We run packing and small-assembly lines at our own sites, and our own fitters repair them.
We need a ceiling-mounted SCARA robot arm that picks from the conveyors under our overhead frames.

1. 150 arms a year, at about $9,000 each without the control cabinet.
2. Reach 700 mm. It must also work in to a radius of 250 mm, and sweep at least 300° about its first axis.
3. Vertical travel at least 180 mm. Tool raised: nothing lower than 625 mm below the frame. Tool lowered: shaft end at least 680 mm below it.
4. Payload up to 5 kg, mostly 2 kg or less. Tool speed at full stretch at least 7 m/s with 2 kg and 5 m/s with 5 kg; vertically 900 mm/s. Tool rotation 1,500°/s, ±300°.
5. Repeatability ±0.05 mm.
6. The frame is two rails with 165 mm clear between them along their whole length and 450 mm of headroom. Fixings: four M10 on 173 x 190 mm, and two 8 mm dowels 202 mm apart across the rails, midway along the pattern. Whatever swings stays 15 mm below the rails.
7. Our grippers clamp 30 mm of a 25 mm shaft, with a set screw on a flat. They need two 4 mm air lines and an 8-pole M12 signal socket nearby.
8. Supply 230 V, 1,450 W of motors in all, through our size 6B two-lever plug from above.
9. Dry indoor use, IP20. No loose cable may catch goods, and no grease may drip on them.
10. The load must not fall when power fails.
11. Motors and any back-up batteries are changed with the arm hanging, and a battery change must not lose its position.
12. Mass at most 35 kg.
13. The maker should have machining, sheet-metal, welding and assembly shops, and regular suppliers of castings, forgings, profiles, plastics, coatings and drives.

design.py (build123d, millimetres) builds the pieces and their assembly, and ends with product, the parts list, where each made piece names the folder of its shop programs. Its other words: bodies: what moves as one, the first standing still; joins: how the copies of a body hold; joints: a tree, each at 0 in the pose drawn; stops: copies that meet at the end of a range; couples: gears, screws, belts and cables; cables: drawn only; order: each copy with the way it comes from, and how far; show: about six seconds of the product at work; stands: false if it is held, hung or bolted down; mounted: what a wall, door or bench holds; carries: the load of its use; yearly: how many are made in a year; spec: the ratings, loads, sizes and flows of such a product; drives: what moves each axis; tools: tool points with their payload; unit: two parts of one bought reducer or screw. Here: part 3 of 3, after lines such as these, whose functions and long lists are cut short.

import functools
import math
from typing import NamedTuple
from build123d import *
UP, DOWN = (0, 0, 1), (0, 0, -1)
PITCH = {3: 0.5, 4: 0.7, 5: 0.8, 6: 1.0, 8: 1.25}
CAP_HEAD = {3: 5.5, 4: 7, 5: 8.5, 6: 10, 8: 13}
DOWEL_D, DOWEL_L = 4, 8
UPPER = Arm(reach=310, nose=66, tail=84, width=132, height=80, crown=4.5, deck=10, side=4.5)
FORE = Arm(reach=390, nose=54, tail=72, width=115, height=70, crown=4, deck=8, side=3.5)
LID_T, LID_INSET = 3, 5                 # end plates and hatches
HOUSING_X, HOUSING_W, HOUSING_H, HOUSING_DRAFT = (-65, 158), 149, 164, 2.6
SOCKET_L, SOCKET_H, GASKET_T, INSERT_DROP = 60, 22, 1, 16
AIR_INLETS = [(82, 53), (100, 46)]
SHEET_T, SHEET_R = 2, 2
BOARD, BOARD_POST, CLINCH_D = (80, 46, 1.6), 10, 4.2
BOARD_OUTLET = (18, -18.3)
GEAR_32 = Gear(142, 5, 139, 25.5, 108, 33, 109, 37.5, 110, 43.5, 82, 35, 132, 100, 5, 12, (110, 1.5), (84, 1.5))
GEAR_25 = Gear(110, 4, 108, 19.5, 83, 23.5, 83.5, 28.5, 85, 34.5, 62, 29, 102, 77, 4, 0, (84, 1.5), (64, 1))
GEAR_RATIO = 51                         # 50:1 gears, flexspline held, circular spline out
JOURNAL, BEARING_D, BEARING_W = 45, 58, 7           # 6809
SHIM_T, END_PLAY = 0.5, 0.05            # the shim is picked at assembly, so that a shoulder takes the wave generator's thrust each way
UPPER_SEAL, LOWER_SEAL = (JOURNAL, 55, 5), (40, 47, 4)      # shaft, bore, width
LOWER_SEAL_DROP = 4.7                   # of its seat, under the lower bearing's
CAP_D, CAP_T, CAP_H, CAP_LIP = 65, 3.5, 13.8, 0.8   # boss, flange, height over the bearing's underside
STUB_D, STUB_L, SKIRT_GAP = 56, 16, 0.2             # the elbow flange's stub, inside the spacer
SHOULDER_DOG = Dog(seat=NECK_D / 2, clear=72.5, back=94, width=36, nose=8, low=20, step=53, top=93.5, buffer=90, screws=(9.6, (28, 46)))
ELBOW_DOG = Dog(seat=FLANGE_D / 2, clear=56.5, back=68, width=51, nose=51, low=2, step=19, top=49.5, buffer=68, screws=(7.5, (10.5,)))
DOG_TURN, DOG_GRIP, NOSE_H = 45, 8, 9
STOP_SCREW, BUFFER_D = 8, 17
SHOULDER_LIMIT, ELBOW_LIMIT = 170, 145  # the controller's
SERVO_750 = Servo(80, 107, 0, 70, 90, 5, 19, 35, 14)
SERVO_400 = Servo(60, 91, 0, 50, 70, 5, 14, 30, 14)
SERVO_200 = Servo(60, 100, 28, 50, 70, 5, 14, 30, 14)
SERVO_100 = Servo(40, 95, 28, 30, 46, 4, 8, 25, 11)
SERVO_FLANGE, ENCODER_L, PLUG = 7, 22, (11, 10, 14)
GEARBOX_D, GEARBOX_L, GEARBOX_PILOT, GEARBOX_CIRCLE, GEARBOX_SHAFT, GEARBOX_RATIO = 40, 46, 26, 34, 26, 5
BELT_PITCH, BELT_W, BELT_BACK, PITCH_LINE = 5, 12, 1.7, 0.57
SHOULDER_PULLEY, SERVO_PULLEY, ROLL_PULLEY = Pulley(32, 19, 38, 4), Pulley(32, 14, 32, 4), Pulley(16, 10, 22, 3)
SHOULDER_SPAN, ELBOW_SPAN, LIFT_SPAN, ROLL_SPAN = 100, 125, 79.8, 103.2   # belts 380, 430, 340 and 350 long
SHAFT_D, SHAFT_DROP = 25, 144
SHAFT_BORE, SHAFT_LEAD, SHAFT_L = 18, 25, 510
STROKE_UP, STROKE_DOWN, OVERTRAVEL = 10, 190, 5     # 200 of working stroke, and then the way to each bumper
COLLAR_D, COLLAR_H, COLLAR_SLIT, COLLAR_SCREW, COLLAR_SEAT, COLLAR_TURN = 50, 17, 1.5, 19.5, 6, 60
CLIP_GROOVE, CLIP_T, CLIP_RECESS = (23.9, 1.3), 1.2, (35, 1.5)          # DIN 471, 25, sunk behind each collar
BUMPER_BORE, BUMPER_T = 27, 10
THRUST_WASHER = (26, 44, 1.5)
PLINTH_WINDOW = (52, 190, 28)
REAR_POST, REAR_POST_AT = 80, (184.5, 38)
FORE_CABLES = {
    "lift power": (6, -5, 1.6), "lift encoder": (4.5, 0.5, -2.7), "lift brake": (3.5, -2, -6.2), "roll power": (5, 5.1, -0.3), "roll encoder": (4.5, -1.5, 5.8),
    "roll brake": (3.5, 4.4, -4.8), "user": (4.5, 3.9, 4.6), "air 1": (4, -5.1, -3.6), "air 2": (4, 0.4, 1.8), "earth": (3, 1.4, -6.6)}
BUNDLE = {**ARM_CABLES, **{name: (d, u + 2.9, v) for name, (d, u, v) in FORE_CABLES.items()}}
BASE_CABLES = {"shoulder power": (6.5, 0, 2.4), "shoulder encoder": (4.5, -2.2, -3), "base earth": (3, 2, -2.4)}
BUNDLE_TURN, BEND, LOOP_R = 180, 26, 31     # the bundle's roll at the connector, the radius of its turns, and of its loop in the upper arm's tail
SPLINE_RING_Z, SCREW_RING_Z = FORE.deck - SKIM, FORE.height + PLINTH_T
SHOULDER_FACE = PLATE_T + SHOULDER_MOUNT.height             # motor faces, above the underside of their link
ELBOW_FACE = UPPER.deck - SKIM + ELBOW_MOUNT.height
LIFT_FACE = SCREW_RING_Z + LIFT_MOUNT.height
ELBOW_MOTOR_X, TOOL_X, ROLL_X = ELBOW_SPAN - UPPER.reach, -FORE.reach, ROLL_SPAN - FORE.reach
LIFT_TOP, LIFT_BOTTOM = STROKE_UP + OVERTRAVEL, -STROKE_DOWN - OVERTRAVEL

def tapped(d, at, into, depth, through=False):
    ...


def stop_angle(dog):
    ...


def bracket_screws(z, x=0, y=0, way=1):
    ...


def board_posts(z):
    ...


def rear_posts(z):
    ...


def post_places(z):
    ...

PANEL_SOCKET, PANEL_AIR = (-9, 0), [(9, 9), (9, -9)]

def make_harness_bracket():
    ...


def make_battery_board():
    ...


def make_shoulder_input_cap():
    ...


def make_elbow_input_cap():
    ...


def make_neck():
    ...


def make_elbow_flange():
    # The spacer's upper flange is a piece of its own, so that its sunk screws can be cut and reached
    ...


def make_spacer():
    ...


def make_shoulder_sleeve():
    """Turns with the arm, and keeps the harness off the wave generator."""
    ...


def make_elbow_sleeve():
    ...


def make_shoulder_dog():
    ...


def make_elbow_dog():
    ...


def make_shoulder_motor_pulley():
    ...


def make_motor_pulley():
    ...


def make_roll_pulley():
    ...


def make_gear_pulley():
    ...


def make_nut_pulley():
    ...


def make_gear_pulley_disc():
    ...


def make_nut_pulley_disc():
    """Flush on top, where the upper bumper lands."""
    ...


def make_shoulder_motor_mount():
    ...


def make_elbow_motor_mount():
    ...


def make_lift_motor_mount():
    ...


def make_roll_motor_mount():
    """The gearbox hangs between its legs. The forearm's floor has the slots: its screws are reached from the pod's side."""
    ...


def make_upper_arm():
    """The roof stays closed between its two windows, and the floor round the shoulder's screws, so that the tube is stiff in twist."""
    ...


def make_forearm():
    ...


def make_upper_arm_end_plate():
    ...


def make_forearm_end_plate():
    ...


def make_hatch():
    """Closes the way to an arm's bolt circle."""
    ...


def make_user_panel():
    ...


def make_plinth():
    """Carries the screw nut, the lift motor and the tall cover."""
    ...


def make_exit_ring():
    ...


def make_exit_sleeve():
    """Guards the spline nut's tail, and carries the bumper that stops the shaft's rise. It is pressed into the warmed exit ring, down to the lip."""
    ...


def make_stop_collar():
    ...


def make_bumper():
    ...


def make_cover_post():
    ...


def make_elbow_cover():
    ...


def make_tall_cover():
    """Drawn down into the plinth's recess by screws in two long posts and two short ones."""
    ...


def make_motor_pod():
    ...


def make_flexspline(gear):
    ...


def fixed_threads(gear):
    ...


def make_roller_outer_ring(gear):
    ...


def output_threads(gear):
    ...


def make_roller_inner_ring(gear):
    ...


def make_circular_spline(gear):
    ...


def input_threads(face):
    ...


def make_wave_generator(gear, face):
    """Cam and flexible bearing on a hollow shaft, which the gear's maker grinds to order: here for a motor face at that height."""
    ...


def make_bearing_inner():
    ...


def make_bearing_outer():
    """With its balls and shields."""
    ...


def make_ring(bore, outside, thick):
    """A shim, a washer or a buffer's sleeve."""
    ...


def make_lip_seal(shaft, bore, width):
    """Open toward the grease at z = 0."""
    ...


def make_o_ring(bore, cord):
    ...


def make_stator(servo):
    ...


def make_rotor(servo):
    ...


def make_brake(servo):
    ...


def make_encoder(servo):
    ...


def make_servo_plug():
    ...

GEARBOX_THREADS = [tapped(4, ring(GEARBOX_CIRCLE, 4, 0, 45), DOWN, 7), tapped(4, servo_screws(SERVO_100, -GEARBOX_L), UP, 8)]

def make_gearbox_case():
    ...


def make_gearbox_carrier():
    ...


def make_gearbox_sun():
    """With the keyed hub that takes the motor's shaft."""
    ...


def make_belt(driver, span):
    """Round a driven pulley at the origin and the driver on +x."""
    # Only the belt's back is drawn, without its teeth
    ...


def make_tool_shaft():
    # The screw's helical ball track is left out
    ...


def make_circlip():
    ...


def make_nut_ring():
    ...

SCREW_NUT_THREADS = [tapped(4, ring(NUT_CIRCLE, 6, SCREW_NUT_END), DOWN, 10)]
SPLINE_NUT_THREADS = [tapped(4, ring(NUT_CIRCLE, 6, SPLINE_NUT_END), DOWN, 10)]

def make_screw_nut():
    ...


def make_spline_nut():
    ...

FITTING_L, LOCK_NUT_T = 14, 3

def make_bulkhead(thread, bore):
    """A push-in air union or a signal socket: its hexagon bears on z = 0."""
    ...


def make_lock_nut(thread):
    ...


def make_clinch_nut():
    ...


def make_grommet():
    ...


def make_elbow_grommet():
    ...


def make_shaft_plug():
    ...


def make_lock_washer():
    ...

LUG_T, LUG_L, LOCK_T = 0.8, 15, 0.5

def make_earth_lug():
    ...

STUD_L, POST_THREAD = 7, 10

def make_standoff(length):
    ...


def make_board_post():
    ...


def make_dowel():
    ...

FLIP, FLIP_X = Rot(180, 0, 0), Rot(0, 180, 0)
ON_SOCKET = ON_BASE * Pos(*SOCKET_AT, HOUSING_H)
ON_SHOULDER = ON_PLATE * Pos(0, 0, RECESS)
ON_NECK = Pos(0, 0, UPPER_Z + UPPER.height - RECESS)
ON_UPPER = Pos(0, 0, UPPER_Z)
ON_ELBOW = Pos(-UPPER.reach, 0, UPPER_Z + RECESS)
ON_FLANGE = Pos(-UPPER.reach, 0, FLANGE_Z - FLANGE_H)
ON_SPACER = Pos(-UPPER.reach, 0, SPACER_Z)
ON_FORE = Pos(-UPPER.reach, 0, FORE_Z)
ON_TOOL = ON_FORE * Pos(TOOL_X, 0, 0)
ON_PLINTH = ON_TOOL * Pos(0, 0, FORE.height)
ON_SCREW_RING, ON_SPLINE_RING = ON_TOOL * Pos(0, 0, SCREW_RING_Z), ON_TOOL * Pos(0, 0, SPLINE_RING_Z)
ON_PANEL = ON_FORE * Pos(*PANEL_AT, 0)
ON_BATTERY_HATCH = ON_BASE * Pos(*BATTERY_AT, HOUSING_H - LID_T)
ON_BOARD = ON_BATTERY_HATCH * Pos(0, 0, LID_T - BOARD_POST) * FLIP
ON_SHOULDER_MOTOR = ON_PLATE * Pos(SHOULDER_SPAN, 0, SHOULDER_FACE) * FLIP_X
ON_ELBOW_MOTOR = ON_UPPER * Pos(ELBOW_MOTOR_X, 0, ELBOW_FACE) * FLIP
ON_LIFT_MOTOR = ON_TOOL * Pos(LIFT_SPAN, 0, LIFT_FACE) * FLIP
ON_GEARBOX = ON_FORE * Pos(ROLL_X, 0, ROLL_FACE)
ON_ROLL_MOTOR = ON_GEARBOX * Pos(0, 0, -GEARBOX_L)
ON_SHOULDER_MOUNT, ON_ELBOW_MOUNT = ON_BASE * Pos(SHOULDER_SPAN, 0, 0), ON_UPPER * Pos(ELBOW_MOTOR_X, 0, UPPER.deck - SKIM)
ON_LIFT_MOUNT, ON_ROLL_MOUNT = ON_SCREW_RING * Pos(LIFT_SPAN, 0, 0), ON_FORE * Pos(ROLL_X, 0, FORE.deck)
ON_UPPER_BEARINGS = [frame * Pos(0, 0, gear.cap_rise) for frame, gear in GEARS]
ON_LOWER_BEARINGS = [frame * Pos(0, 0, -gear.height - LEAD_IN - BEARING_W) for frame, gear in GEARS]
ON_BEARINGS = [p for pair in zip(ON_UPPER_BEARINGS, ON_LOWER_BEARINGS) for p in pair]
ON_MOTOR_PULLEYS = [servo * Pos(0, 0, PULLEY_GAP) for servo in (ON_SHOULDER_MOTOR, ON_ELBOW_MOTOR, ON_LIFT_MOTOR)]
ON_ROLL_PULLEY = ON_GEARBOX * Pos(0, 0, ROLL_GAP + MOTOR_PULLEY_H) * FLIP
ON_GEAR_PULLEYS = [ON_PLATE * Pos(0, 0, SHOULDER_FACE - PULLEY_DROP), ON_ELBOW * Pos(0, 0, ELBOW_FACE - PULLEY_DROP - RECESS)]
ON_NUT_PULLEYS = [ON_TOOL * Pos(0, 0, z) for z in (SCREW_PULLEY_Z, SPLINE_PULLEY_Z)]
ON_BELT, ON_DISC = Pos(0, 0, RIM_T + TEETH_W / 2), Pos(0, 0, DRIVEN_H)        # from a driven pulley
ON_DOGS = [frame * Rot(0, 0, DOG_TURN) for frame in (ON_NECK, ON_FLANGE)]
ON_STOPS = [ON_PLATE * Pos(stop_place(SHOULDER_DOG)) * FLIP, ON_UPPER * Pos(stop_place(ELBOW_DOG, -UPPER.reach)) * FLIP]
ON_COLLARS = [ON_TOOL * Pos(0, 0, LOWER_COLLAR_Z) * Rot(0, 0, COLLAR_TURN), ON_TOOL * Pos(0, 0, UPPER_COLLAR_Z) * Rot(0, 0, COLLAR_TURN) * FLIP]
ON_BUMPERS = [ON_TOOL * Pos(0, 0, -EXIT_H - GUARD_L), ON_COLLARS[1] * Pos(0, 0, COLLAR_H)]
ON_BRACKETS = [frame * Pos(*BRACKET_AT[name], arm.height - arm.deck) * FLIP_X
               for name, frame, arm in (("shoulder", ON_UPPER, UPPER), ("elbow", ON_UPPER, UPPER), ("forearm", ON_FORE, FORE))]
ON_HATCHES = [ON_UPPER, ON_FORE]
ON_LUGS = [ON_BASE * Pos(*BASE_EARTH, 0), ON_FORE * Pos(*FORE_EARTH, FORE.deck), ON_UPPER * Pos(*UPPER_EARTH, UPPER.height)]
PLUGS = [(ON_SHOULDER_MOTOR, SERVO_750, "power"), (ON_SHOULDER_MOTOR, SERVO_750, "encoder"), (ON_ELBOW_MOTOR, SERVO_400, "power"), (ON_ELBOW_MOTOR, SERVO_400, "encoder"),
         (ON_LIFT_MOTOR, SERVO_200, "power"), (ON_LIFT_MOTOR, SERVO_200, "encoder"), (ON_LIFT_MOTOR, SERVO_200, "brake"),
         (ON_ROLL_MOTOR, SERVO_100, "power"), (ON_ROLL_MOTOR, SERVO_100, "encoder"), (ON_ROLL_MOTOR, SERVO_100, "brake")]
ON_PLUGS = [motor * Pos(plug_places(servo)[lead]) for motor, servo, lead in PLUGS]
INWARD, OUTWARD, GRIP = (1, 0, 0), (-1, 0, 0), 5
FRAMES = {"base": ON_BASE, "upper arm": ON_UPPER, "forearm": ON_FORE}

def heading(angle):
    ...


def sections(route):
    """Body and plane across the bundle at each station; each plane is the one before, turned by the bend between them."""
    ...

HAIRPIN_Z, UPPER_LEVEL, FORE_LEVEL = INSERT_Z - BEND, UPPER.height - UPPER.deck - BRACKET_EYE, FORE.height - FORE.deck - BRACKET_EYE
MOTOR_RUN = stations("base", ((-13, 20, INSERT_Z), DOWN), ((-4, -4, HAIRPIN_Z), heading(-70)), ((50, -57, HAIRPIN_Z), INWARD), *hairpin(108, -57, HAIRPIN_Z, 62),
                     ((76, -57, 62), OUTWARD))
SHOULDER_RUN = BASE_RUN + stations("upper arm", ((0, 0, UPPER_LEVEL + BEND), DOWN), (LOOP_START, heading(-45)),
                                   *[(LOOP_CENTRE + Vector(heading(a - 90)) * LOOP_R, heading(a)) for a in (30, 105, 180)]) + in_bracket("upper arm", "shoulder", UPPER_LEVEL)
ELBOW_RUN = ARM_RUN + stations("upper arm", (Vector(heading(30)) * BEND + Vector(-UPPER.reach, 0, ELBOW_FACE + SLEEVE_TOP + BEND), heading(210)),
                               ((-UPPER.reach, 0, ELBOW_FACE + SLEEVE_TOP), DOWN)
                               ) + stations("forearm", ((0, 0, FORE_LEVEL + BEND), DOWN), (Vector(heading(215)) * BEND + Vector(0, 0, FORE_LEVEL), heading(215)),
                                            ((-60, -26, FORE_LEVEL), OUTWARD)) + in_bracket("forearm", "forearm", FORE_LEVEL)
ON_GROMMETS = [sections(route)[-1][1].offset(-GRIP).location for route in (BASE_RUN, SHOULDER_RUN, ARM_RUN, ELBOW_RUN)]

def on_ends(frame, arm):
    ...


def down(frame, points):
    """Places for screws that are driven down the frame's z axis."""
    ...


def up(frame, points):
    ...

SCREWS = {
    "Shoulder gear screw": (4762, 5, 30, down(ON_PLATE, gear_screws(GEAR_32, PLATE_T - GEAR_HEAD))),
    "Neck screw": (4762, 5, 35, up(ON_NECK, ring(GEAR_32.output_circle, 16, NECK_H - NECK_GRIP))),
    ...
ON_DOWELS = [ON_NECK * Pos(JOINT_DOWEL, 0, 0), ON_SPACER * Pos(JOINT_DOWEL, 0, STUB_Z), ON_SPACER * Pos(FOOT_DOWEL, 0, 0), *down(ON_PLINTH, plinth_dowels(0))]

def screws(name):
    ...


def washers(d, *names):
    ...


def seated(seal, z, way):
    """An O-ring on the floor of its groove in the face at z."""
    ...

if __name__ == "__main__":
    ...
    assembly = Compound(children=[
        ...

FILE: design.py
        *[p * make_board_post() for p in up(ON_BATTERY_HATCH, board_posts(LID_T))],  # Board post
        ON_BOARD * make_battery_board(),  # Battery board-1
        *[p * make_harness_bracket() for p in ON_BRACKETS],  # Harness bracket
        *[p * make_clinch_nut() for bracket in ON_BRACKETS for p in down(bracket, bracket_screws(SHEET_T))],  # Clinch nut
        *[p * make_grommet() for p in ON_GROMMETS[:2]],  # Grommet
        *[p * make_elbow_grommet() for p in ON_GROMMETS[2:]],  # Elbow grommet
        *[p * make_earth_lug() for p in ON_LUGS],  # Earth lug
        *[p * Pos(0, 0, LUG_T) * make_lock_washer() for p in ON_LUGS],  # Lock washer
        *[p * make_servo_plug() for p, plug in zip(ON_PLUGS, PLUGS) if plug[2] == "power"],  # Power plug
        *[p * make_servo_plug() for p, plug in zip(ON_PLUGS, PLUGS) if plug[2] == "encoder"],  # Encoder plug
        *[p * make_servo_plug() for p, plug in zip(ON_PLUGS, PLUGS) if plug[2] == "brake"],  # Brake plug
        # Shoulder
        ON_SHOULDER * make_flexspline(GEAR_32),  # Shoulder flexspline-1
        ON_SHOULDER * make_roller_outer_ring(GEAR_32),  # Shoulder outer ring-1
        ON_SHOULDER * make_roller_inner_ring(GEAR_32),  # Shoulder inner ring-1
        ON_SHOULDER * make_circular_spline(GEAR_32),  # Shoulder circular spline-1
        ON_SHOULDER * make_wave_generator(GEAR_32, SHOULDER_FACE),  # Shoulder wave generator-1
        ON_SHOULDER * seated(GEAR_32.rim_seal, 0, -1) * make_o_ring(*GEAR_32.rim_seal),  # Large O-ring-1
        ON_SHOULDER * seated(GEAR_32.output_seal, -GEAR_32.height, 1) * make_o_ring(*GEAR_32.output_seal),  # Middle O-ring-1
        ON_SHOULDER_MOTOR * make_stator(SERVO_750),  # Shoulder stator-1
        ON_SHOULDER_MOTOR * make_rotor(SERVO_750),  # Shoulder rotor-1
        ON_SHOULDER_MOTOR * make_encoder(SERVO_750),  # Shoulder encoder-1
        ON_SHOULDER_MOUNT * make_shoulder_motor_mount(),  # Shoulder motor mount-1
        ON_MOTOR_PULLEYS[0] * make_shoulder_motor_pulley(),  # Shoulder motor pulley-1
        ON_GEAR_PULLEYS[0] * ON_BELT * make_belt(SHOULDER_PULLEY, SHOULDER_SPAN),  # Shoulder belt-1
        ON_SHOULDER * make_shoulder_input_cap(),  # Shoulder input cap-1
        ON_NECK * make_neck(),  # Neck-1
        ON_NECK * make_shoulder_sleeve(),  # Shoulder sleeve-1
        ON_DOGS[0] * make_shoulder_dog(),  # Shoulder dog-1
        # Shared by shoulder and elbow
        *[p * Pos(0, 0, CAP_H - CAP_LIP - UPPER_SEAL[2]) * make_lip_seal(*UPPER_SEAL) for p in ON_UPPER_BEARINGS],  # Lip seal
        *[p * Pos(0, 0, LOWER_SEAL[2] - LOWER_SEAL_DROP) * FLIP * make_lip_seal(*LOWER_SEAL) for p in ON_LOWER_BEARINGS],  # Lower lip seal
        *[p * Pos(0, 0, BEARING_W) * make_ring(BEARING_D - 4, BEARING_D - 0.2, SHIM_T) for p in ON_UPPER_BEARINGS],  # Shim
        *[p * make_ring(CAP_HEAD[STOP_SCREW] - 0.3, BUFFER_D, STOP_SCREW) for p in ON_STOPS],  # Stop buffer
        *[p * make_bearing_inner() for p in ON_BEARINGS],  # Bearing inner ring
        *[p * make_bearing_outer() for p in ON_BEARINGS],  # Bearing outer ring
        *[p * make_gear_pulley() for p in ON_GEAR_PULLEYS],  # Gear pulley
        *[p * ON_DISC * make_gear_pulley_disc() for p in ON_GEAR_PULLEYS],  # Gear pulley disc
        # Upper arm and elbow
        ON_UPPER * make_upper_arm(),  # Upper arm-1
        *[p * make_upper_arm_end_plate() for p in on_ends(ON_UPPER, UPPER)],  # Upper arm end plate
        ON_UPPER * Pos(0, 0, UPPER.height) * make_elbow_cover(),  # Elbow cover-1
        *[p * make_hatch() for p in ON_HATCHES],  # Hatch
        ON_ELBOW * make_flexspline(GEAR_25),  # Elbow flexspline-1
        ON_ELBOW * make_roller_outer_ring(GEAR_25),  # Elbow outer ring-1
        ON_ELBOW * make_roller_inner_ring(GEAR_25),  # Elbow inner ring-1
        ON_ELBOW * make_circular_spline(GEAR_25),  # Elbow circular spline-1
        ON_ELBOW * make_wave_generator(GEAR_25, ELBOW_FACE),  # Elbow wave generator-1
        ON_ELBOW * seated(GEAR_25.rim_seal, 0, -1) * make_o_ring(*GEAR_25.rim_seal),  # Middle O-ring-2
        ON_ELBOW * seated(GEAR_25.output_seal, -GEAR_25.height, 1) * make_o_ring(*GEAR_25.output_seal),  # Small O-ring-1
        ON_ELBOW_MOTOR * make_stator(SERVO_400),  # Elbow stator-1
        ON_ELBOW_MOTOR * make_rotor(SERVO_400),  # Elbow rotor-1
        ON_ELBOW_MOTOR * make_encoder(SERVO_400),  # Elbow encoder-1
        ON_ELBOW_MOUNT * make_elbow_motor_mount(),  # Elbow motor mount-1
        *[p * make_motor_pulley() for p in ON_MOTOR_PULLEYS[1:]],  # Motor pulley
        ON_GEAR_PULLEYS[1] * ON_BELT * make_belt(SERVO_PULLEY, ELBOW_SPAN),  # Elbow belt-1
        ON_ELBOW * make_elbow_input_cap(),  # Elbow input cap-1
        ON_FLANGE * make_elbow_flange(),  # Elbow flange-1
        ON_FLANGE * Pos(0, 0, -STUB_L) * make_elbow_sleeve(),  # Elbow sleeve-1
        ON_DOGS[1] * make_elbow_dog(),  # Elbow dog-1
        ON_SPACER * make_spacer(),  # Spacer-1
        # Forearm
        ON_FORE * make_forearm(),  # Forearm-1
        *[p * make_forearm_end_plate() for p in on_ends(ON_FORE, FORE)],  # Forearm end plate
        ON_PANEL * make_user_panel(),  # User panel-1
        ON_PANEL * Pos(*PANEL_SOCKET, 0) * FLIP * make_bulkhead(12, 8),  # User socket-1
        ON_PANEL * Pos(*PANEL_SOCKET, LID_T) * make_lock_nut(12),  # Socket nut-1
        ON_PLINTH * make_plinth(),  # Plinth-1
        *[p * make_cover_post() for p in down(ON_SCREW_RING, post_places(0))],  # Cover post
        *[p * make_standoff(REAR_POST) for p in down(ON_SCREW_RING, rear_posts(0))],  # Cover standoff
        ON_SCREW_RING * make_tall_cover(),  # Tall cover-1
        ON_FORE * Pos(ROLL_X, 0, 0) * make_motor_pod(),  # Motor pod-1
        # Lift and roll
        ON_LIFT_MOTOR * make_stator(SERVO_200),  # Lift stator-1
        ON_LIFT_MOTOR * make_rotor(SERVO_200),  # Lift rotor-1
        ON_LIFT_MOTOR * make_brake(SERVO_200),  # Lift brake-1
        ON_LIFT_MOTOR * make_encoder(SERVO_200),  # Lift encoder-1
        ON_LIFT_MOUNT * make_lift_motor_mount(),  # Lift motor mount-1
        ON_NUT_PULLEYS[0] * ON_BELT * make_belt(SERVO_PULLEY, LIFT_SPAN),  # Lift belt-1
        ON_ROLL_MOTOR * make_stator(SERVO_100),  # Roll stator-1
        ON_ROLL_MOTOR * make_rotor(SERVO_100),  # Roll rotor-1
        ON_ROLL_MOTOR * make_brake(SERVO_100),  # Roll brake-1
        ON_ROLL_MOTOR * make_encoder(SERVO_100),  # Roll encoder-1
        ON_GEARBOX * make_gearbox_case(),  # Gearbox case-1
        ON_GEARBOX * make_gearbox_sun(),  # Gearbox sun-1
        ON_GEARBOX * make_gearbox_carrier(),  # Gearbox carrier-1
        ON_ROLL_MOUNT * make_roll_motor_mount(),  # Roll motor mount-1
        ON_ROLL_PULLEY * make_roll_pulley(),  # Roll pulley-1
        ON_NUT_PULLEYS[1] * ON_BELT * make_belt(ROLL_PULLEY, ROLL_SPAN),  # Roll belt-1
        *[p * make_nut_ring() for p in (ON_SCREW_RING, ON_SPLINE_RING)],  # Nut bearing ring
        ON_SCREW_RING * make_screw_nut(),  # Screw nut-1
        ON_SPLINE_RING * make_spline_nut(),  # Spline nut-1
        *[p * make_nut_pulley() for p in ON_NUT_PULLEYS],  # Nut pulley
        *[p * ON_DISC * make_nut_pulley_disc() for p in ON_NUT_PULLEYS],  # Nut pulley disc
        ON_TOOL * make_exit_ring(),  # Exit ring-1
        ON_TOOL * make_exit_sleeve(),  # Exit sleeve-1
        ON_TOOL * Pos(0, 0, -SHAFT_DROP) * make_tool_shaft(),  # Tool shaft-1
        ON_TOOL * Pos(0, 0, SHAFT_L - SHAFT_DROP) * make_shaft_plug(),  # Shaft plug-1
        *[p * make_stop_collar() for p in ON_COLLARS],  # Stop collar
        *[p * Pos(0, 0, CLIP_RECESS[1] - CLIP_T) * make_circlip() for p in ON_COLLARS],  # Circlip
        *[p * make_bumper() for p in ON_BUMPERS],  # Bumper
        ON_BUMPERS[1] * Pos(0, 0, BUMPER_T) * make_ring(*THRUST_WASHER),  # Thrust washer-1
        # Fasteners
        *[p * Pos(0, 0, -DOWEL_L / 2) * make_dowel() for p in ON_DOWELS],  # Dowel
        *washers(5, "Mount screw"),  # Large washer
        *washers(4, "Elbow gear screw", "Roll mount screw"),  # Small washer
        *screws("Shoulder gear screw"),  # Shoulder gear screw
        *screws("Neck screw"),  # Neck screw
        *screws("Upper arm screw"),  # Upper arm screw
        *screws("Elbow gear screw"),  # Elbow gear screw
        *screws("Flange screw"),  # Flange screw
        *screws("Spacer screw"),  # Spacer screw
        *screws("Forearm screw"),  # Forearm screw
        *screws("Dog screw"),  # Dog screw
        *screws("Stop screw"),  # Stop screw
        *screws("Gear pulley screw"),  # Gear pulley screw
        *screws("Nut pulley screw"),  # Nut pulley screw
        *screws("Shoulder motor screw"),  # Shoulder motor screw
        *screws("Motor screw"),  # Motor screw
        *screws("Roll motor screw"),  # Roll motor screw
        *screws("Gearbox screw"),  # Gearbox screw
        *screws("Mount screw"),  # Mount screw

        *screws("Roll mount screw"),  # Roll mount screw
        *screws("Set screw"),  # Set screw
        *screws("Roll set screw"),  # Roll set screw
        *screws("Screw ring screw"),  # Screw ring screw
        *screws("Spline ring screw"),  # Spline ring screw
        *screws("Collar screw"),  # Collar screw
        *screws("Plinth screw"),  # Plinth screw
        *screws("Post screw"),  # Post screw
        *screws("Tall cover screw"),  # Tall cover screw
        *screws("Pod screw"),  # Pod screw
        *screws("Elbow cover screw"),  # Elbow cover screw
        *screws("End plate screw"),  # End plate screw
        *screws("Hatch screw"),  # Hatch screw
        *screws("Roof bracket screw"),  # Roof bracket screw
        *screws("Bridge screw"),  # Bridge screw
        *screws("Battery hatch screw"),  # Battery hatch screw
        *screws("Board screw"),  # Board screw
        *screws("Earth screw"),  # Earth screw
        *screws("Housing screw"),  # Housing screw
        *screws("Connector screw"),  # Connector screw
    ])


# ================================================================ product: pieces

WHITE, BRIGHT = "#e8e8e5 paint", "anodised aluminium"
BAR, PROFILE, SHEET = "aluminium 6061-T6", "aluminium 6063-T6", "aluminium 5052-H32"
MADE = {
    "Flange plate": (BAR, WHITE), "Base housing": ("aluminium A356", WHITE), "Neck": (BAR, WHITE), "Elbow flange": (BAR, WHITE), "Spacer": (BAR, WHITE),
    "Upper arm": (PROFILE, WHITE), "Forearm": (PROFILE, WHITE), "Plinth": (BAR, WHITE), "Exit sleeve": (BAR, WHITE), "Exit ring": (BAR, "#1e1e1e anodised"),
    "Upper arm end plate": (SHEET, WHITE), "Forearm end plate": (SHEET, WHITE), "Hatch": (SHEET, WHITE), "User panel": (SHEET, WHITE),
    "Elbow cover": ("ABS", WHITE), "Tall cover": ("ABS", WHITE), "Motor pod": ("ABS", WHITE),
    "Shoulder input cap": (BAR, "aluminium"), "Elbow input cap": (BAR, "aluminium"), "Cover post": (BAR, "aluminium"),
    "Shoulder motor pulley": (BAR, BRIGHT), "Motor pulley": (BAR, BRIGHT), "Roll pulley": (BAR, BRIGHT), "Gear pulley": (BAR, BRIGHT), "Nut pulley": (BAR, BRIGHT),
    "Shoulder motor mount": (BAR, "aluminium"), "Elbow motor mount": (BAR, "aluminium"), "Lift motor mount": (BAR, "aluminium"), "Roll motor mount": (BAR, "aluminium"),
    "Harness bridge": (SHEET, "aluminium"), "Harness bracket": ("steel DC01", "zinc steel"),
    "Shoulder sleeve": ("acetal (POM)", "white plastic"), "Elbow sleeve": ("acetal (POM)", "white plastic"),
    "Stop collar": ("steel C45", "blackened steel"), "Bumper": ("rubber NBR", "#e8e8e5 rubber"), "Battery board": ("FR4", "green plastic"),
    "Battery hatch": (SHEET, WHITE), "Gear pulley disc": (SHEET, "aluminium"), "Nut pulley disc": (SHEET, "aluminium"),
    "Shoulder dog": (BAR, WHITE), "Elbow dog": (BAR, WHITE),
}


def threads(patterns):
    return [{"male": False, "d": h.d, "pitch": PITCH[h.d], "from": list(p), "to": list(Vector(p) + Vector(h.into) * h.depth)} for h in patterns for p in h.at]


def stud(d, pitch, length):
    return [{"male": True, "d": d, "pitch": pitch, "from": [0, 0, 0], "to": [0, 0, -length]}]


def bought(name, finish, grams, material="steel", threaded=()):
    return {"bought": name, "finish": finish, "material": material, "grams": grams, **({"threads": threaded} if threaded else {})}


def gear_pieces(joint, size, gear, face, grams):
    name = (f"strain wave reducer, hollow hat type, size {size}, 50:1, with sealed crossed roller bearing, bolt circles {gear.fixed_circle} and {gear.output_circle}; "
            "input shaft and tapped outer ring to order")
    parts = [("flexspline", "blackened steel", ()), ("outer ring", "blackened steel", threads(fixed_threads(gear))), ("inner ring", "blackened steel", threads(output_threads(gear))),
             ("circular spline", "#d2d2cf steel", ()), ("wave generator", "steel", threads(input_threads(face)))]
    return {f"{joint} {part}": bought(name, finish, g, threaded=tapped_in) for (part, finish, tapped_in), g in zip(parts, grams)}


def servo_pieces(joint, rating, **grams):
    finishes = {"stator": "dark grey paint", "rotor": "steel", "encoder": "black plastic", "brake": "#404040 paint"}
    return {f"{joint} {part}": bought(f"AC servo motor 230 V {rating}, 23-bit absolute encoder", finishes[part], g) for part, g in grams.items()}


def lock_nut(thread):
    return bought(f"panel lock nut M{thread}x1", "nickel", 2, "brass", [{"male": False, "d": thread, "pitch": 1, "from": [0, 0, 0], "to": [0, 0, LOCK_NUT_T]}])


def standoff(length):
    return bought(f"hex standoff M5x{length}, male-female", "zinc steel", round(0.43 * length), threaded=stud(5, PITCH[5], STUD_L) + threads([tapped(5, [(0, 0, length)], DOWN, POST_THREAD)]))


CONNECTOR = "heavy-duty connector size 6B, two levers, 12 contacts 400 V 16 A, 36 contacts 50 V 4 A, earth bonded to its housing"
SCREW_SPLINE = "ball screw spline 25 x 25 with rotary nuts, wipers at both ends of each nut, the spline nut's balls caged; shaft cut and grooved to order"
GEARBOX = "planetary gearbox, frame 40, 5:1, keyed output shaft"
BEARING = "ball bearing 6809-2Z 45x58x7"
SEEN_SCREWS = [f"{name} screw" for name in ("End plate", "Hatch", "Pod", "Elbow cover", "Tall cover", "Housing", "Battery hatch", "Connector", "Roof bracket")]
PIECES = {
    **{name: {"folder": name.lower().replace(" ", "_"), "material": material, "finish": finish} for name, (material, finish) in MADE.items()},
    **gear_pieces("Shoulder", 32, GEAR_32, SHOULDER_FACE, (300, 800, 650, 300, 650)),
    **gear_pieces("Elbow", 25, GEAR_25, ELBOW_FACE, (160, 380, 220, 190, 480)),
    **servo_pieces("Shoulder", "750 W, 2.39 N m", stator=1550, rotor=550, encoder=120),
    **servo_pieces("Elbow", "400 W, 1.27 N m", stator=780, rotor=250, encoder=80),
    **servo_pieces("Lift", "200 W, 0.64 N m, holding brake 1.3 N m 24 V 7 W", stator=540, rotor=180, brake=370, encoder=80),
    **servo_pieces("Roll", "100 W, 0.32 N m, holding brake 0.32 N m 24 V 6 W", stator=280, rotor=70, brake=200, encoder=40),
    "Gearbox case": bought(GEARBOX, "blackened steel", 250, threaded=threads(GEARBOX_THREADS)),
    "Gearbox carrier": bought(GEARBOX, "steel", 60),
    "Gearbox sun": bought(GEARBOX, "steel", 40),
    "Tool shaft": bought(SCREW_SPLINE, "#dadad8 steel", 915),
    "Nut bearing ring": bought(SCREW_SPLINE, "steel", 280),
    "Screw nut": bought(SCREW_SPLINE, "steel", 520, threaded=threads(SCREW_NUT_THREADS)),
    "Spline nut": bought(SCREW_SPLINE, "steel", 450, threaded=threads(SPLINE_NUT_THREADS)),
    "Bearing inner ring": bought(BEARING, "steel", 15),
    "Bearing outer ring": bought(BEARING, "steel", 25),
    "Shim": bought(f"bearing shim 54 x 57.8 x {SHIM_T}, picked in steps of {END_PLAY}", "steel", 1),
    "Lip seal": bought("rotary shaft seal 45x55x5 FKM, its lip packed with grease", "black rubber", 6, "rubber FKM"),
    "Lower lip seal": bought("rotary shaft seal 40x47x4 FKM", "black rubber", 4, "rubber FKM"),
    "Stop buffer": bought(f"urethane stop sleeve for an M8 cap screw's head, {BUFFER_D} x 8, 90 Shore A", "black rubber", 1, "rubber PU"),
    "Thrust washer": bought("PTFE-faced thrust washer 26x44x1.5", "dark grey steel", 11),
    "Circlip": {**bought("circlip DIN 471 25x1.2", "blackened steel", 2, "spring steel"), "flexible": True},
    **{f"{name} O-ring": {"bought": f"ORING {bore}x{cord}", "material": "rubber NBR"}
       for name, (bore, cord) in (("Large", GEAR_32.rim_seal), ("Middle", GEAR_25.rim_seal), ("Small", GEAR_25.output_seal))},
    **{f"{joint} belt": bought(f"timing belt HTD {length}-5M-{BELT_W}", "black rubber", round(length / 22), "rubber CR")
       for joint, length in (("Shoulder", 380), ("Elbow", 430), ("Lift", 340), ("Roll", 350))},
    "Connector gasket": bought(CONNECTOR, "black rubber", 2, "rubber NBR"),
    "Connector housing": bought(CONNECTOR, "#8e9090 paint", 60, "aluminium"),
    "Connector insert": bought(CONNECTOR, "grey plastic", 60, "PC"),
    "Connector lever": bought(CONNECTOR, "stainless steel", 15),
    "Power plug": bought("servo power plug, keyed and latched, 4 poles, 250 V 15 A", "black plastic", 6, "PA6"),
    "Encoder plug": bought("encoder plug, keyed and latched, 7 poles, shielded", "black plastic", 6, "PA6"),
    "Brake plug": bought("brake plug, keyed and latched, 2 poles, 24 V", "black plastic", 5, "PA6"),
    "Air union": bought("bulkhead push-in union for 4 mm tube, M10x1", "nickel", 10, "brass", stud(10, 1, FITTING_L)),
    "User socket": bought("panel socket M12x1, 8 poles, 30 V 2 A", "nickel", 15, "brass", stud(12, 1, FITTING_L)),
    "Union nut": lock_nut(10),
    "Socket nut": lock_nut(12),
    "Clinch nut": {"bought": "CLINCH M3"},
    "Grommet": bought("split multi-cable grommet and strain relief clamp, 13 holes, 25 x 2", "black rubber", 3, "rubber EPDM"),
    "Elbow grommet": bought("split multi-cable grommet and strain relief clamp, 10 holes, 25 x 2", "black rubber", 3, "rubber EPDM"),
    "Lock washer": bought("toothed lock washer DIN 6798 A 4.3", "zinc steel", 0.2),
    "Shaft plug": bought("ribbed tube plug for an 18 mm bore", "black plastic", 1, "TPE"),
    "Earth lug": bought("ring terminal M4, 1.5 mm2", "tin", 1, "copper"),
    "Cover standoff": standoff(REAR_POST),
    "Board post": {"bought": f"STANDOFF M3x{BOARD_POST}"},
    "Dowel": {"bought": f"ISO2338 {DOWEL_D}x{DOWEL_L}"},
    "Large washer": {"bought": "ISO7089 M5"},
    "Small washer": {"bought": "ISO7089 M4"},
    **{name: {"bought": f"ISO{standard} M{d}x{length}", "finish": "stainless steel" if name in SEEN_SCREWS else "blackened steel"}
       for name, (standard, d, length, _) in SCREWS.items()},
}


def copies(name, first=1, last=None):
    """Names of the copies first to last; without last, to the end of that screw's list."""
    return [f"{name}-{k}" for k in range(first, (last or len(SCREWS[name][3])) + 1)]


def one(*names):
    return [f"{name}-1" for name in names]


# ================================================================ product: harness
# Supply, all from the cabinet through the base's connector, whose 16 A contacts bear each motor's peak. Each drive limits its motor's current and trips on overload.
#   drive 1, 230 V three-phase, 4.8 A rated, 15 A peak -> shoulder motor, 4 x 0.75 mm2
#   drive 2, 230 V, 2.8 A rated, 9 A peak -> elbow motor, 4 x 0.5 mm2
#   drive 3, 230 V, 1.6 A rated, 5 A peak -> lift motor, 4 x 0.5 mm2; its brake output, 24 V 0.5 A -> lift brake, 0.29 A, 2 x 0.3 mm2
#   drive 4, 230 V, 1.1 A rated, 3.5 A peak -> roll motor, 4 x 0.3 mm2; its brake output, 24 V 0.5 A -> roll brake, 0.25 A, 2 x 0.3 mm2
#   each drive's encoder port, 5 V 0.15 A and one data pair -> its encoder, three shielded pairs
#   battery board, 3.6 V 0.2 mA, each cell behind a fuse and a diode -> the third pair of each encoder cable, joined at the connector
#   earth, 1.5 mm2 -> studs on bare metal of flange plate, upper arm and forearm; the connector earths the housing; each motor cable has its own earth core
#   user signals, 24 V 2 A -> user socket; two air lines, 6 bar -> unions beside it
# The stop button, on two channels, and any drive's trip start a category 1 stop: all axes brake on their path at peak torque, the shoulder within 40 degrees;
# after 0.3 s the torque is cut and both brakes close. A drive that trips or loses its supply closes its own brake and shorts its motor through its dynamic brake.
# A hold-to-run button on the cabinet opens both brakes, to move the shaft by hand.
# The cables through the joints are torsion cable for 360 degrees a metre; the shoulder asks 340 of them, the elbow 315.

PLUG_ENTRY = (PLUG[0] / 2 + 0.5, 0, PLUG[2] / 2 + 4)


def point(body, frame, at, way):
    return [body, [round(v, 1) for v in (frame * Pos(at)).position], [round(v, 3) for v in way]]


def marks(body, *places):
    return [point(body, FRAMES[body], at, way) for at, way in places]


def plug_end(body, k):
    """Where a cable enters plug k, and the way it runs there."""
    return point(body, ON_PLUGS[k], PLUG_ENTRY, DOWN if PLUGS[k][0] is ON_ROLL_MOTOR else UP)


def to_plug(body, k, level, *more):
    """Into plug k, in line with it from that height on."""
    end = plug_end(body, k)
    return [*marks(body, *more), [body, [*end[1][:2], FRAMES[body].position.Z + level], end[2]], end]


def lanes(route, name):
    """One cable's points along a run of its bundle, which closes up once the upper arm's own cables have left it."""
    points = []
    for k, (body, plane) in enumerate(sections(route)):
        _, u, v = BASE_CABLES.get(name) or (BUNDLE if k < len(SHOULDER_RUN) else FORE_CABLES)[name]
        points.append(point(body, plane.location, (u, v, 0), plane.z_dir))
    return points


def to_lift_motor(k):
    """Up through the plinth behind the roll drive, and over to plug k."""
    x, y = TOOL_X + PLINTH_WINDOW[1] - 32, ON_PLUGS[k].position.Y
    return to_plug("forearm", k, LIFT_FACE + 20, ((x + BEND, y, FORE_LEVEL + 4), OUTWARD), ((x, y, FORE_LEVEL + 4 + BEND), UP), ((x, y, SCREW_RING_Z), UP))


def to_roll_motor(k):
    x, y, _ = (ON_FORE.inverse() * ON_PLUGS[k] * Pos(PLUG_ENTRY)).position
    return to_plug("forearm", k, FORE.deck, ((x + BEND, y, FORE.deck + BEND), OUTWARD))


def to_panel(x, y):
    return [point("forearm", ON_PANEL, (x, y, FITTING_L), DOWN)]


def from_inlet(x, y):
    """Down from an air union, and over the service loop, which the tube joins at its turn."""
    return marks("base", ((x, y, HOUSING_H - FITTING_L), DOWN), ((x + 14, y, HOUSING_H - FITTING_L - 14), INWARD))


def to_lug(body, k):
    return point(body, ON_LUGS[k], (LUG_L, 0, 2.4), OUTWARD)


def battery_loop():
    """Hangs low enough for the hatch to be lifted out and turned over."""
    start, end = point("base", ON_SOCKET, (20, -13, -INSERT_DROP), DOWN), point("base", ON_BOARD, (*BOARD_OUTLET, BOARD[2]), UP)
    (x, y0, _), (_, y1, z) = start[1], end[1]
    low, r = z - 26, (y0 - y1) / 2
    return [start, ["base", [x, y0, low], list(DOWN)], ["base", [x, y0 - r, low - r], [0, -1, 0]], ["base", [x, y1, low], list(UP)], end]


def cable(d, finish, through):
    return {"d": d, "finish": finish, "through": through}


def bundled(name, finish, route, end):
    return cable({**BASE_CABLES, **BUNDLE}[name][0], finish, lanes(route, name) + end)


POWER, SIGNAL, AIR, EARTH = "orange rubber", "black rubber", "blue plastic", "#9acd32 plastic"
CABLES = [
    bundled("shoulder power", POWER, MOTOR_RUN, to_plug("base", 0, 84, ((54, -35, 62), heading(90)))),
    bundled("shoulder encoder", SIGNAL, MOTOR_RUN, to_plug("base", 1, 105, ((43, -28, 62), heading(90)), ((46, -6, 68), (0.3, 1, 0.6)))),
    bundled("elbow power", POWER, SHOULDER_RUN, to_plug("upper arm", 2, 78)),
    bundled("elbow encoder", SIGNAL, SHOULDER_RUN, to_plug("upper arm", 3, 66, ((-142, 10, 46), heading(258)))),
    *[bundled(f"lift {lead}", finish, ELBOW_RUN, to_lift_motor(k)) for k, lead, finish in ((4, "power", POWER), (5, "encoder", SIGNAL), (6, "brake", SIGNAL))],
    *[bundled(f"roll {lead}", finish, ELBOW_RUN, to_roll_motor(k)) for k, lead, finish in ((7, "power", POWER), (8, "encoder", SIGNAL), (9, "brake", SIGNAL))],
    bundled("user", "grey rubber", ELBOW_RUN, to_panel(*PANEL_SOCKET)),
    *[cable(BUNDLE[f"air {k + 1}"][0], AIR, from_inlet(*inlet) + lanes(ELBOW_RUN, f"air {k + 1}")[4:] + to_panel(*PANEL_AIR[k])) for k, inlet in enumerate(AIR_INLETS)],
    bundled("earth", EARTH, ELBOW_RUN, [to_lug("forearm", 1)]),
    bundled("arm earth", EARTH, SHOULDER_RUN, [*marks("upper arm", ((-165, 37, 68), (-1, 0, 0.5))), to_lug("upper arm", 2)]),
    bundled("base earth", EARTH, MOTOR_RUN[:5], [*marks("base", ((134, -61, 26), DOWN), ((110, -61, 2.4), OUTWARD)), to_lug("base", 0)]),
    cable(3.5, "red plastic", battery_loop()),
]


# ================================================================ product: order of assembly
# Service, with the robot hung: the cells come out on their hatch, and each motor lies under a cover: housing, elbow cover, tall cover, pod.
# The screw nut never leaves its shaft. The lift belt lifts off over the shaft's top; a roll belt goes over it and the unscrewed nut, and down the plinth's bore.
# The shoulder and elbow belts lie round the harness, which is unplugged at its motors and drawn back to pass a new belt over it.
# Mastering: shoulder and elbow with their dogs against a gauge pin, the roll by the shaft's flat, the lift by a gauge block on the lower collar.


def put(names, way=None, travel=60):
    return {"put": [names] if isinstance(names, str) else names, **({"from": list(way), "travel": travel} if way else {})}


def along(name, *moves):
    return {"put": [name], "path": [list(move) for move in moves]}


def group(name, *steps):
    return {"group": name, "steps": list(steps)}


def bearing(k):
    return [f"Bearing inner ring-{k}", f"Bearing outer ring-{k}"]


def gear_steps(joint, k, rim_seal, output_seal):
    parts = one(*[f"{joint} {part}" for part in ("flexspline", "outer ring", "inner ring", "circular spline", "wave generator")])
    return group(f"{joint} gear", put(parts), put(bearing(2 * k - 1), UP), put(bearing(2 * k), DOWN), put(f"Shim-{k}", UP), put(rim_seal, UP), put(output_seal, DOWN),
                 group(f"{joint} cap", put(f"{joint} input cap-1"), put(f"Lip seal-{k}", DOWN)), put(f"@{joint} cap", UP))


def stop_steps(joint, k, first, last):
    out = heading(DOG_TURN)
    return [put(f"Stop screw-{k}", DOWN, 30), put(f"Stop buffer-{k}", DOWN, 30), put(f"{joint} dog-1", out), put(copies("Dog screw", first, last), out)]


def bracket_steps(name, k, grommet, out):
    """Slid in from an open end of the arm."""
    return [group(name, put(f"Harness bracket-{k}"), put(copies("Clinch nut", 2 * k - 1, 2 * k), DOWN), put(grommet, INWARD, 20)),
            along(f"@{name}", (0, 0, -3), (out, 0, 0)), put(copies("Roof bracket screw", 2 * k - 1, 2 * k), UP)]


def mount_steps(k, travel):
    return [put(copies(name, 4 * k - 3, 4 * k), UP, travel) for name in ("Large washer", "Mount screw")]


def motor(joint, *more):
    return put(one(*[f"{joint} {part}" for part in ("stator", "rotor", "encoder", *more)]))


def earth_steps(k, travel):
    """The lock washer lies under the screw's head; the paint is taken off under the lug."""
    return [put(f"{name}-{k}", UP, travel) for name in ("Earth lug", "Lock washer", "Earth screw")]


def ends(plate, first):
    return [step for k, way in enumerate((OUTWARD, INWARD)) for step in
            (put(f"{plate}-{k + 1}", way, 30), put(copies("End plate screw", first + 4 * k, first + 4 * k + 3), way, 30))]


BASE_STEPS = [
    put("Flange plate-1"),
    gear_steps("Shoulder", 1, "Large O-ring-1", "Middle O-ring-1"), put("@Shoulder gear", DOWN, 80), put(copies("Shoulder gear screw"), UP),
    put("Gear pulley-1", UP),
    group("Shoulder drive", motor("Shoulder"), put("Shoulder motor mount-1", DOWN), put(copies("Shoulder motor screw"), UP, 130), put("Shoulder belt-1", DOWN),
          put("Shoulder motor pulley-1", DOWN), put("Set screw-1", OUTWARD, 150)),
    put("@Shoulder drive", UP), *mount_steps(1, 160),
    put("Gear pulley disc-1", UP, 160), put(copies("Gear pulley screw", 1, 6), UP, 160),
    group("Neck", put("Neck-1"), put("Lower lip seal-1", UP), put("Shoulder sleeve-1", DOWN, 170)),
    put("@Neck", DOWN, 170), put(copies("Neck screw"), DOWN, 100), *stop_steps("Shoulder", 1, 1, 4),
]
UPPER_ARM_STEPS = [
    put("Upper arm-1"), put("Dowel-1", UP),
    *bracket_steps("Shoulder bracket", 1, "Grommet-2", 250), *bracket_steps("Elbow bracket", 2, "Elbow grommet-1", -180),
    gear_steps("Elbow", 2, "Middle O-ring-2", "Small O-ring-1"), put("@Elbow gear", DOWN), put(copies("Small washer", 1, 12), UP, 100), put(copies("Elbow gear screw"), UP, 110),
    along("Gear pulley-2", (0, 0, 4), (-130, 0, 0)),
    group("Elbow drive", motor("Elbow"), put("Elbow motor mount-1", DOWN), put(copies("Motor screw", 1, 4), UP, 120), put("Motor pulley-1", DOWN), put("Set screw-2", INWARD)),
    put("@Elbow drive", UP, 100), {"put": ["Elbow belt-1"], "in_place": "threaded"}, *mount_steps(2, 140),
    along("Gear pulley disc-2", (0, 0, 3), (-130, 0, 0)), put(copies("Gear pulley screw", 7, 12), UP, 130), *earth_steps(3, 80),
    group("Elbow flange", put("Elbow flange-1"), put("Lower lip seal-2", UP), put("Elbow sleeve-1", DOWN, 120)),
    put("@Elbow flange", DOWN, 120), put(copies("Flange screw"), DOWN), *stop_steps("Elbow", 2, 5, 6),
    put("Dowel-2", DOWN), put("Spacer-1", DOWN), put(copies("Spacer screw"), DOWN, 150),
]
FOREARM_STEPS = [
    put("Forearm-1"), put(copies("Dowel", 3, 5), UP),
    *bracket_steps("Forearm bracket", 3, "Elbow grommet-2", 240), *earth_steps(2, 80),
    put(["Nut bearing ring-2", "Spline nut-1"], UP, 120),
    group("Exit", put("Exit ring-1"), put("Exit sleeve-1", UP, 100), put("Bumper-1", DOWN)), put("@Exit", DOWN, 80), put(copies("Spline ring screw"), UP, 100),
    put("Nut pulley-2", UP),
    group("Roll drive", put(one("Gearbox case", "Gearbox carrier", "Gearbox sun")), {**motor("Roll", "brake"), "from": list(DOWN), "travel": 40},
          put(copies("Roll motor screw"), DOWN, 120), put("Roll motor mount-1", UP, 80), put(copies("Gearbox screw"), UP), put("Roll pulley-1", UP), put("Roll set screw-1", INWARD),
          put("Roll belt-1", UP)),
    put("@Roll drive", UP, 190), put(copies("Small washer", 13, 16), DOWN, 120), put(copies("Roll mount screw"), DOWN, 130),
    put("Nut pulley disc-2", UP), put(copies("Nut pulley screw", 7, 12), UP),
    group("Plinth", put("Plinth-1"), put(copies("Cover post", 1, 2), UP), put(copies("Post screw"), DOWN), put(copies("Cover standoff", 1, 2), UP)),
    put("@Plinth", UP), put(copies("Plinth screw"), UP, 340),
    # The shaft comes with its screw nut on it, and slides into the spline nut. The screw nut's ring is tightened once the shaft runs freely from end to end.
    put(one("Tool shaft", "Screw nut", "Nut bearing ring"), UP, 560), put(copies("Screw ring screw"), UP, 340),
    put("Nut pulley-1", UP, 300),
    group("Lift drive", motor("Lift", "brake"), put("Lift motor mount-1", DOWN, 80), put(copies("Motor screw", 5, 8), UP, 120), put("Lift belt-1", DOWN),
          put("Motor pulley-2", DOWN), put("Set screw-3", INWARD)),
    put("@Lift drive", UP, 310), *mount_steps(3, 320),
    put("Nut pulley disc-1", UP, 300), put(copies("Nut pulley screw", 1, 6), UP, 300),
    put("Stop collar-1", DOWN, 80), put("Circlip-1", DOWN),
    group("Upper stop", put("Stop collar-2"), put("Bumper-2", DOWN), put("Thrust washer-1", DOWN)), put("@Upper stop", UP, 100), put("Circlip-2", UP),
    *[put(screw, heading(COLLAR_TURN + turn), 100) for screw, turn in zip(copies("Collar screw"), (90, -90))], put("Shaft plug-1", UP),
]
CLOSING_STEPS = [
    group("Bridge", put("Harness bridge-1"), put("Grommet-1", UP)), put("@Bridge", UP, 170), put(copies("Bridge screw"), UP, 170),
    *earth_steps(1, 170),
    *[along(plug, (way * 6, 0, 0), (0, 0, rise)) for plug, way, rise in (
        ("Power plug-1", -1, 100), ("Encoder plug-1", -1, 100), ("Power plug-2", 1, 60), ("Encoder plug-2", 1, 40), ("Power plug-3", 1, 100), ("Encoder plug-3", 1, 100),
        ("Brake plug-1", 1, 100), ("Power plug-4", 1, -100), ("Encoder plug-4", 1, -100), ("Brake plug-2", 1, -100))],
    group("Housing", put("Base housing-1"), put(one("Connector gasket", "Connector housing", "Connector insert") + copies("Connector lever", 1, 2), UP),
          put(copies("Connector screw"), UP), put(copies("Air union", 1, 2), UP), put(copies("Union nut", 1, 2), DOWN, 180)),
    put("@Housing", UP, 170), put(copies("Housing screw"), UP, 220),
    group("Battery", put("Battery hatch-1"), put(copies("Board post", 1, 4), UP), put("Battery board-1", DOWN), put(copies("Board screw"), DOWN)),
    put("@Battery", UP, 80), put(copies("Battery hatch screw"), UP),
    group("Panel", put("User panel-1"), put(["User socket-1", *copies("Air union", 3, 4)], DOWN), put(["Socket nut-1", *copies("Union nut", 3, 4)], UP)),
    put(["@Panel"], DOWN), put(copies("Hatch", 1, 2), DOWN), put(copies("Hatch screw"), DOWN),
    along("Elbow cover-1", (0, 0, 60), (0, -180, 0)), put(copies("Elbow cover screw"), UP, 70),
    put("Tall cover-1", UP, 320), put(copies("Tall cover screw"), UP),
    put("Motor pod-1", DOWN, 120), put(copies("Pod screw"), DOWN, 130),
    *ends("Upper arm end plate", 1), *ends("Forearm end plate", 9),
]


# ================================================================ product: motion


def hinge(name, on, frame, limits=None, moves=None):
    return {"name": name, "type": "hinge", "on": on, "moves": moves or name, "at": list(frame.position), "axis": list(UP), **({"range": limits} if limits else {})}


def belt_couple(follows, drive, pulley, driver, belt):
    return {"follows": follows, "drive": drive, "between": [pulley, driver], "belt": belt}


def pick(shoulder, elbow, roll):
    return [{"move": {"shoulder": shoulder, "elbow": elbow, "roll": roll}, "seconds": 1.1}, {"move": {"lift": -STROKE_DOWN}, "seconds": 0.5}, {"move": {"lift": 0}, "seconds": 0.5}]


product = {
    "name": "Ceiling-mounted SCARA robot, 700 mm reach",
    "yearly": 150,
    "pieces": PIECES,
    "bodies": {
        "base": ["Flange plate-1"],
        "shoulder input": [*one("Shoulder wave generator", "Gear pulley", "Gear pulley disc"), *copies("Bearing inner ring", 1, 2), *copies("Gear pulley screw", 1, 6)],
        "shoulder rotor": one("Shoulder rotor", "Shoulder motor pulley", "Set screw"),
        "upper arm": [
            *one("Upper arm", "Shoulder inner ring", "Shoulder circular spline", "Middle O-ring", "Neck", "Lower lip seal", "Shoulder sleeve", "Shoulder dog", "Dowel", "Elbow cover",
                 "Hatch", "Elbow flexspline", "Elbow outer ring", "Elbow input cap", "Elbow stator", "Elbow encoder", "Elbow motor mount", "Elbow belt", "Elbow grommet"),
            "Middle O-ring-2", "Lip seal-2", "Shim-2", "Stop screw-2", "Stop buffer-2", "Grommet-2", "Power plug-2", "Encoder plug-2", "Earth lug-3", "Lock washer-3", "Earth screw-3",
            *copies("Bearing outer ring", 2, 3), *copies("Upper arm end plate", 1, 2), *copies("Harness bracket", 1, 2), *copies("Dog screw", 1, 4),
            *copies("Neck screw"), *copies("Upper arm screw"), *copies("Elbow gear screw"), *copies("Small washer", 1, 12), *copies("Motor screw", 1, 4),
            *copies("Mount screw", 5, 8), *copies("Large washer", 5, 8), *copies("Elbow cover screw"), *copies("End plate screw", 1, 8), *copies("Hatch screw", 1, 4),
            *copies("Roof bracket screw", 1, 4), *copies("Clinch nut", 1, 4)],
        "elbow input": ["Elbow wave generator-1", "Gear pulley-2", "Gear pulley disc-2", *copies("Bearing inner ring", 3, 4), *copies("Gear pulley screw", 7, 12)],
        "elbow rotor": [*one("Elbow rotor", "Motor pulley"), "Set screw-2"],
        "forearm": [
            *one("Forearm", "Elbow inner ring", "Elbow circular spline", "Small O-ring", "Elbow flange", "Elbow sleeve", "Elbow dog", "Spacer", "User panel", "User socket", "Plinth",
                 "Tall cover", "Motor pod", "Lift stator", "Lift brake", "Lift encoder", "Lift motor mount", "Lift belt", "Roll stator", "Roll brake", "Roll encoder", "Gearbox case",
                 "Roll motor mount", "Roll belt", "Socket nut", "Exit ring", "Exit sleeve", "Bumper"),
            "Bearing outer ring-4", "Lower lip seal-2", "Hatch-2", "Harness bracket-3", "Elbow grommet-2", "Earth lug-2", "Lock washer-2", "Earth screw-2",
            *copies("Dowel", 2, 5), *copies("Forearm end plate", 1, 2), *copies("Air union", 3, 4), *copies("Cover post", 1, 2), *copies("Cover standoff", 1, 2),
            *copies("Nut bearing ring", 1, 2), *copies("Union nut", 3, 4), *copies("Clinch nut", 5, 6), *copies("Dog screw", 5, 6), *copies("Brake plug", 1, 2),
            *copies("Power plug", 3, 4), *copies("Encoder plug", 3, 4), *copies("Small washer", 13, 16), *copies("Motor screw", 5, 8), *copies("End plate screw", 9, 16),
            *copies("Mount screw", 9, 12), *copies("Large washer", 9, 12), *copies("Hatch screw", 5, 12), *copies("Roof bracket screw", 5, 6),
            *[copy for name in ("Flange", "Spacer", "Forearm", "Roll motor", "Gearbox", "Roll mount", "Screw ring", "Spline ring", "Plinth", "Post", "Tall cover", "Pod")
              for copy in copies(f"{name} screw")]],
        "screw nut": [*one("Screw nut", "Nut pulley", "Nut pulley disc"), *copies("Nut pulley screw", 1, 6)],
        "lift rotor": ["Lift rotor-1", "Motor pulley-2", "Set screw-3"],
        "spline nut": ["Spline nut-1", "Nut pulley-2", "Nut pulley disc-2", *copies("Nut pulley screw", 7, 12)],
        "roll carrier": one("Gearbox carrier", "Roll pulley", "Roll set screw"),
        "roll rotor": one("Roll rotor", "Gearbox sun"),
        "quill": [*one("Tool shaft", "Shaft plug", "Thrust washer"), "Bumper-2", *copies("Stop collar", 1, 2), *copies("Circlip", 1, 2), *copies("Collar screw")],
    },
    "joins": [
        *[[f"Bearing inner ring-{k + 1}", shaft, "press"] for k, shaft in enumerate(2 * ["Shoulder wave generator-1"] + 2 * ["Elbow wave generator-1"])],
        ["Shoulder sleeve-1", "Neck-1", "press"], ["Elbow sleeve-1", "Elbow flange-1", "press"], ["Exit sleeve-1", "Exit ring-1", "press"],
        *[[*pair, "press"] for pair in zip(copies("Lip seal", 1, 2) + copies("Lower lip seal", 1, 2), one("Shoulder input cap", "Elbow input cap", "Neck", "Elbow flange"))],
        *[[f"Stop buffer-{k}", f"Stop screw-{k}", "press"] for k in (1, 2)],
        *[[post, "Battery hatch-1", "press"] for post in copies("Board post", 1, 4)],
        *[[nut, f"Harness bracket-{k // 2 + 1}", "press"] for k, nut in enumerate(copies("Clinch nut", 1, 6))],
        *[[f"{name}-{k}", "Tool shaft-1", "clamp"] for name in ("Stop collar", "Circlip") for k in (1, 2)],
        ["Bumper-1", "Exit sleeve-1", "glue"], ["Bumper-2", "Stop collar-2", "glue"], ["Thrust washer-1", "Bumper-2", "glue"],
        # The plugs are pushed on and held by their own latches
        *[[f"{plug} plug-{k + 1}", f"{joint} {part}-1", "press"] for plug, part in (("Power", "stator"), ("Encoder", "encoder")) for k, joint in enumerate(("Shoulder", "Elbow", "Lift", "Roll"))],
        ["Brake plug-1", "Lift brake-1", "press"], ["Brake plug-2", "Roll brake-1", "press"],
        ["Shaft plug-1", "Tool shaft-1", "press"],
        *[[*pair, "press"] for pair in zip(copies("Grommet", 1, 2) + copies("Elbow grommet", 1, 2), ["Harness bridge-1", *copies("Harness bracket", 1, 3)])],
    ],
    "joints": [
        # The controller keeps shoulder and elbow 2 and 5 degrees short of their buffers, and the lift 5 short of each bumper.
        hinge("shoulder", "base", ON_SHOULDER, [-SHOULDER_LIMIT, SHOULDER_LIMIT], "upper arm"),
        hinge("elbow", "upper arm", ON_ELBOW, [-ELBOW_LIMIT, ELBOW_LIMIT], "forearm"),
        hinge("roll", "forearm", ON_SPLINE_RING, [-360, 360], "spline nut"),
        {"name": "lift", "type": "slide", "on": "spline nut", "moves": "quill", "at": list(ON_SPLINE_RING.position), "axis": list(UP), "range": [LIFT_BOTTOM, LIFT_TOP]},
        hinge("shoulder input", "base", ON_SHOULDER),
        hinge("shoulder rotor", "base", ON_SHOULDER_MOTOR),
        hinge("elbow input", "upper arm", ON_ELBOW),
        hinge("elbow rotor", "upper arm", ON_ELBOW_MOTOR),
        hinge("screw nut", "forearm", ON_SCREW_RING),
        hinge("lift rotor", "forearm", ON_LIFT_MOTOR),
        hinge("roll carrier", "forearm", ON_GEARBOX),
        hinge("roll rotor", "forearm", ON_ROLL_MOTOR),
    ],
    "stops": [
        *[{"joint": joint.lower(), "at": way * stop_angle(dog), "between": [f"{joint} dog-1", f"Stop buffer-{k}"]}
          for joint, dog, k in (("Shoulder", SHOULDER_DOG, 1), ("Elbow", ELBOW_DOG, 2)) for way in (1, -1)],
        {"joint": "lift", "at": LIFT_TOP, "between": one("Stop collar", "Bumper")},
        # The PTFE face slips on the turning pulley (0.1 x 17.5 is under lead / 2 pi = 4), so the drive can always back off.
        {"joint": "lift", "at": LIFT_BOTTOM, "between": one("Thrust washer", "Nut pulley disc")},
    ],
    "couples": [
        {"follows": "shoulder input", "drive": "shoulder", "ratio": GEAR_RATIO, "between": one("Shoulder wave generator", "Shoulder circular spline"), "unit": True},
        belt_couple("shoulder rotor", "shoulder input", *one("Shoulder motor pulley", "Gear pulley", "Shoulder belt")),
        {"follows": "elbow input", "drive": "elbow", "ratio": GEAR_RATIO, "between": one("Elbow wave generator", "Elbow circular spline"), "unit": True},
        belt_couple("elbow rotor", "elbow input", "Motor pulley-1", "Gear pulley-2", "Elbow belt-1"),
        {"follows": "screw nut", "drive": "lift", "ratio": -360 / SHAFT_LEAD, "between": one("Screw nut", "Tool shaft"), "unit": True},
        belt_couple("lift rotor", "screw nut", "Motor pulley-2", "Nut pulley-1", "Lift belt-1"),
        belt_couple("roll carrier", "roll", "Roll pulley-1", "Nut pulley-2", "Roll belt-1"),
        {"follows": "roll rotor", "drive": "roll carrier", "ratio": GEARBOX_RATIO, "between": one("Gearbox sun", "Gearbox carrier"), "unit": True},
    ],
    # Shoulder and elbow: 63.75:1 at 75% would give 114 and 61 N m rated, so the gears' own rated and peak torques hold.
    # Lift: 0.64 N m x 1.25 on a lead of 25 at 85%. Roll: 0.32 N m x 12.5 at 88%. Their peaks are three times that.
    # The speeds are each axis's own. The elbow's bearing may tilt by 258 N m: with 2 kg and both arms at full speed it has 215;
    # above 2 kg the controller lowers their combined speed, to 80% at 5 kg, which gives 220.
    "drives": [
        {"joint": "shoulder", "by": one("Shoulder stator", "Shoulder rotor"), "rated": 76, "peak": 216, "speed": 375},
        {"joint": "elbow", "by": one("Elbow stator", "Elbow rotor"), "rated": 39, "peak": 98, "speed": 470},
        {"joint": "lift", "by": one("Lift stator", "Lift rotor"), "rated": 170, "peak": 500, "speed": 1000, "brake": True, "with": "roll"},
        {"joint": "roll", "by": one("Roll stator", "Roll rotor"), "rated": 3.5, "peak": 10, "speed": 1800, "brake": True},
    ],
    "tools": [{"on": "Tool shaft-1", "at": list((ON_TOOL * Pos(0, 0, -SHAFT_DROP)).position), "payload_kg": 5}],
    "cables": CABLES,
    "order": [
        *BASE_STEPS,
        group("Upper arm", *UPPER_ARM_STEPS), put("@Upper arm", DOWN, 40), put(copies("Upper arm screw"), DOWN, 110),
        group("Forearm", *FOREARM_STEPS), put("@Forearm", DOWN, 40), put(copies("Forearm screw"), DOWN, 100),
        *CLOSING_STEPS,
    ],
    "show": [*pick(-70, 110, 180), *pick(100, -100, -180), *pick(30, 60, 90), {"move": {"shoulder": 0, "elbow": 0, "roll": 0}, "seconds": 0.8}],
    "carries": [{"on": ["Tool shaft-1"], "newtons": 50}],
    "stands": False,
    "mounted": ["Flange plate-1"],
    "spec": {"grams": 27000, "volts": 230, "watts": 1450, "ip": 20},
}
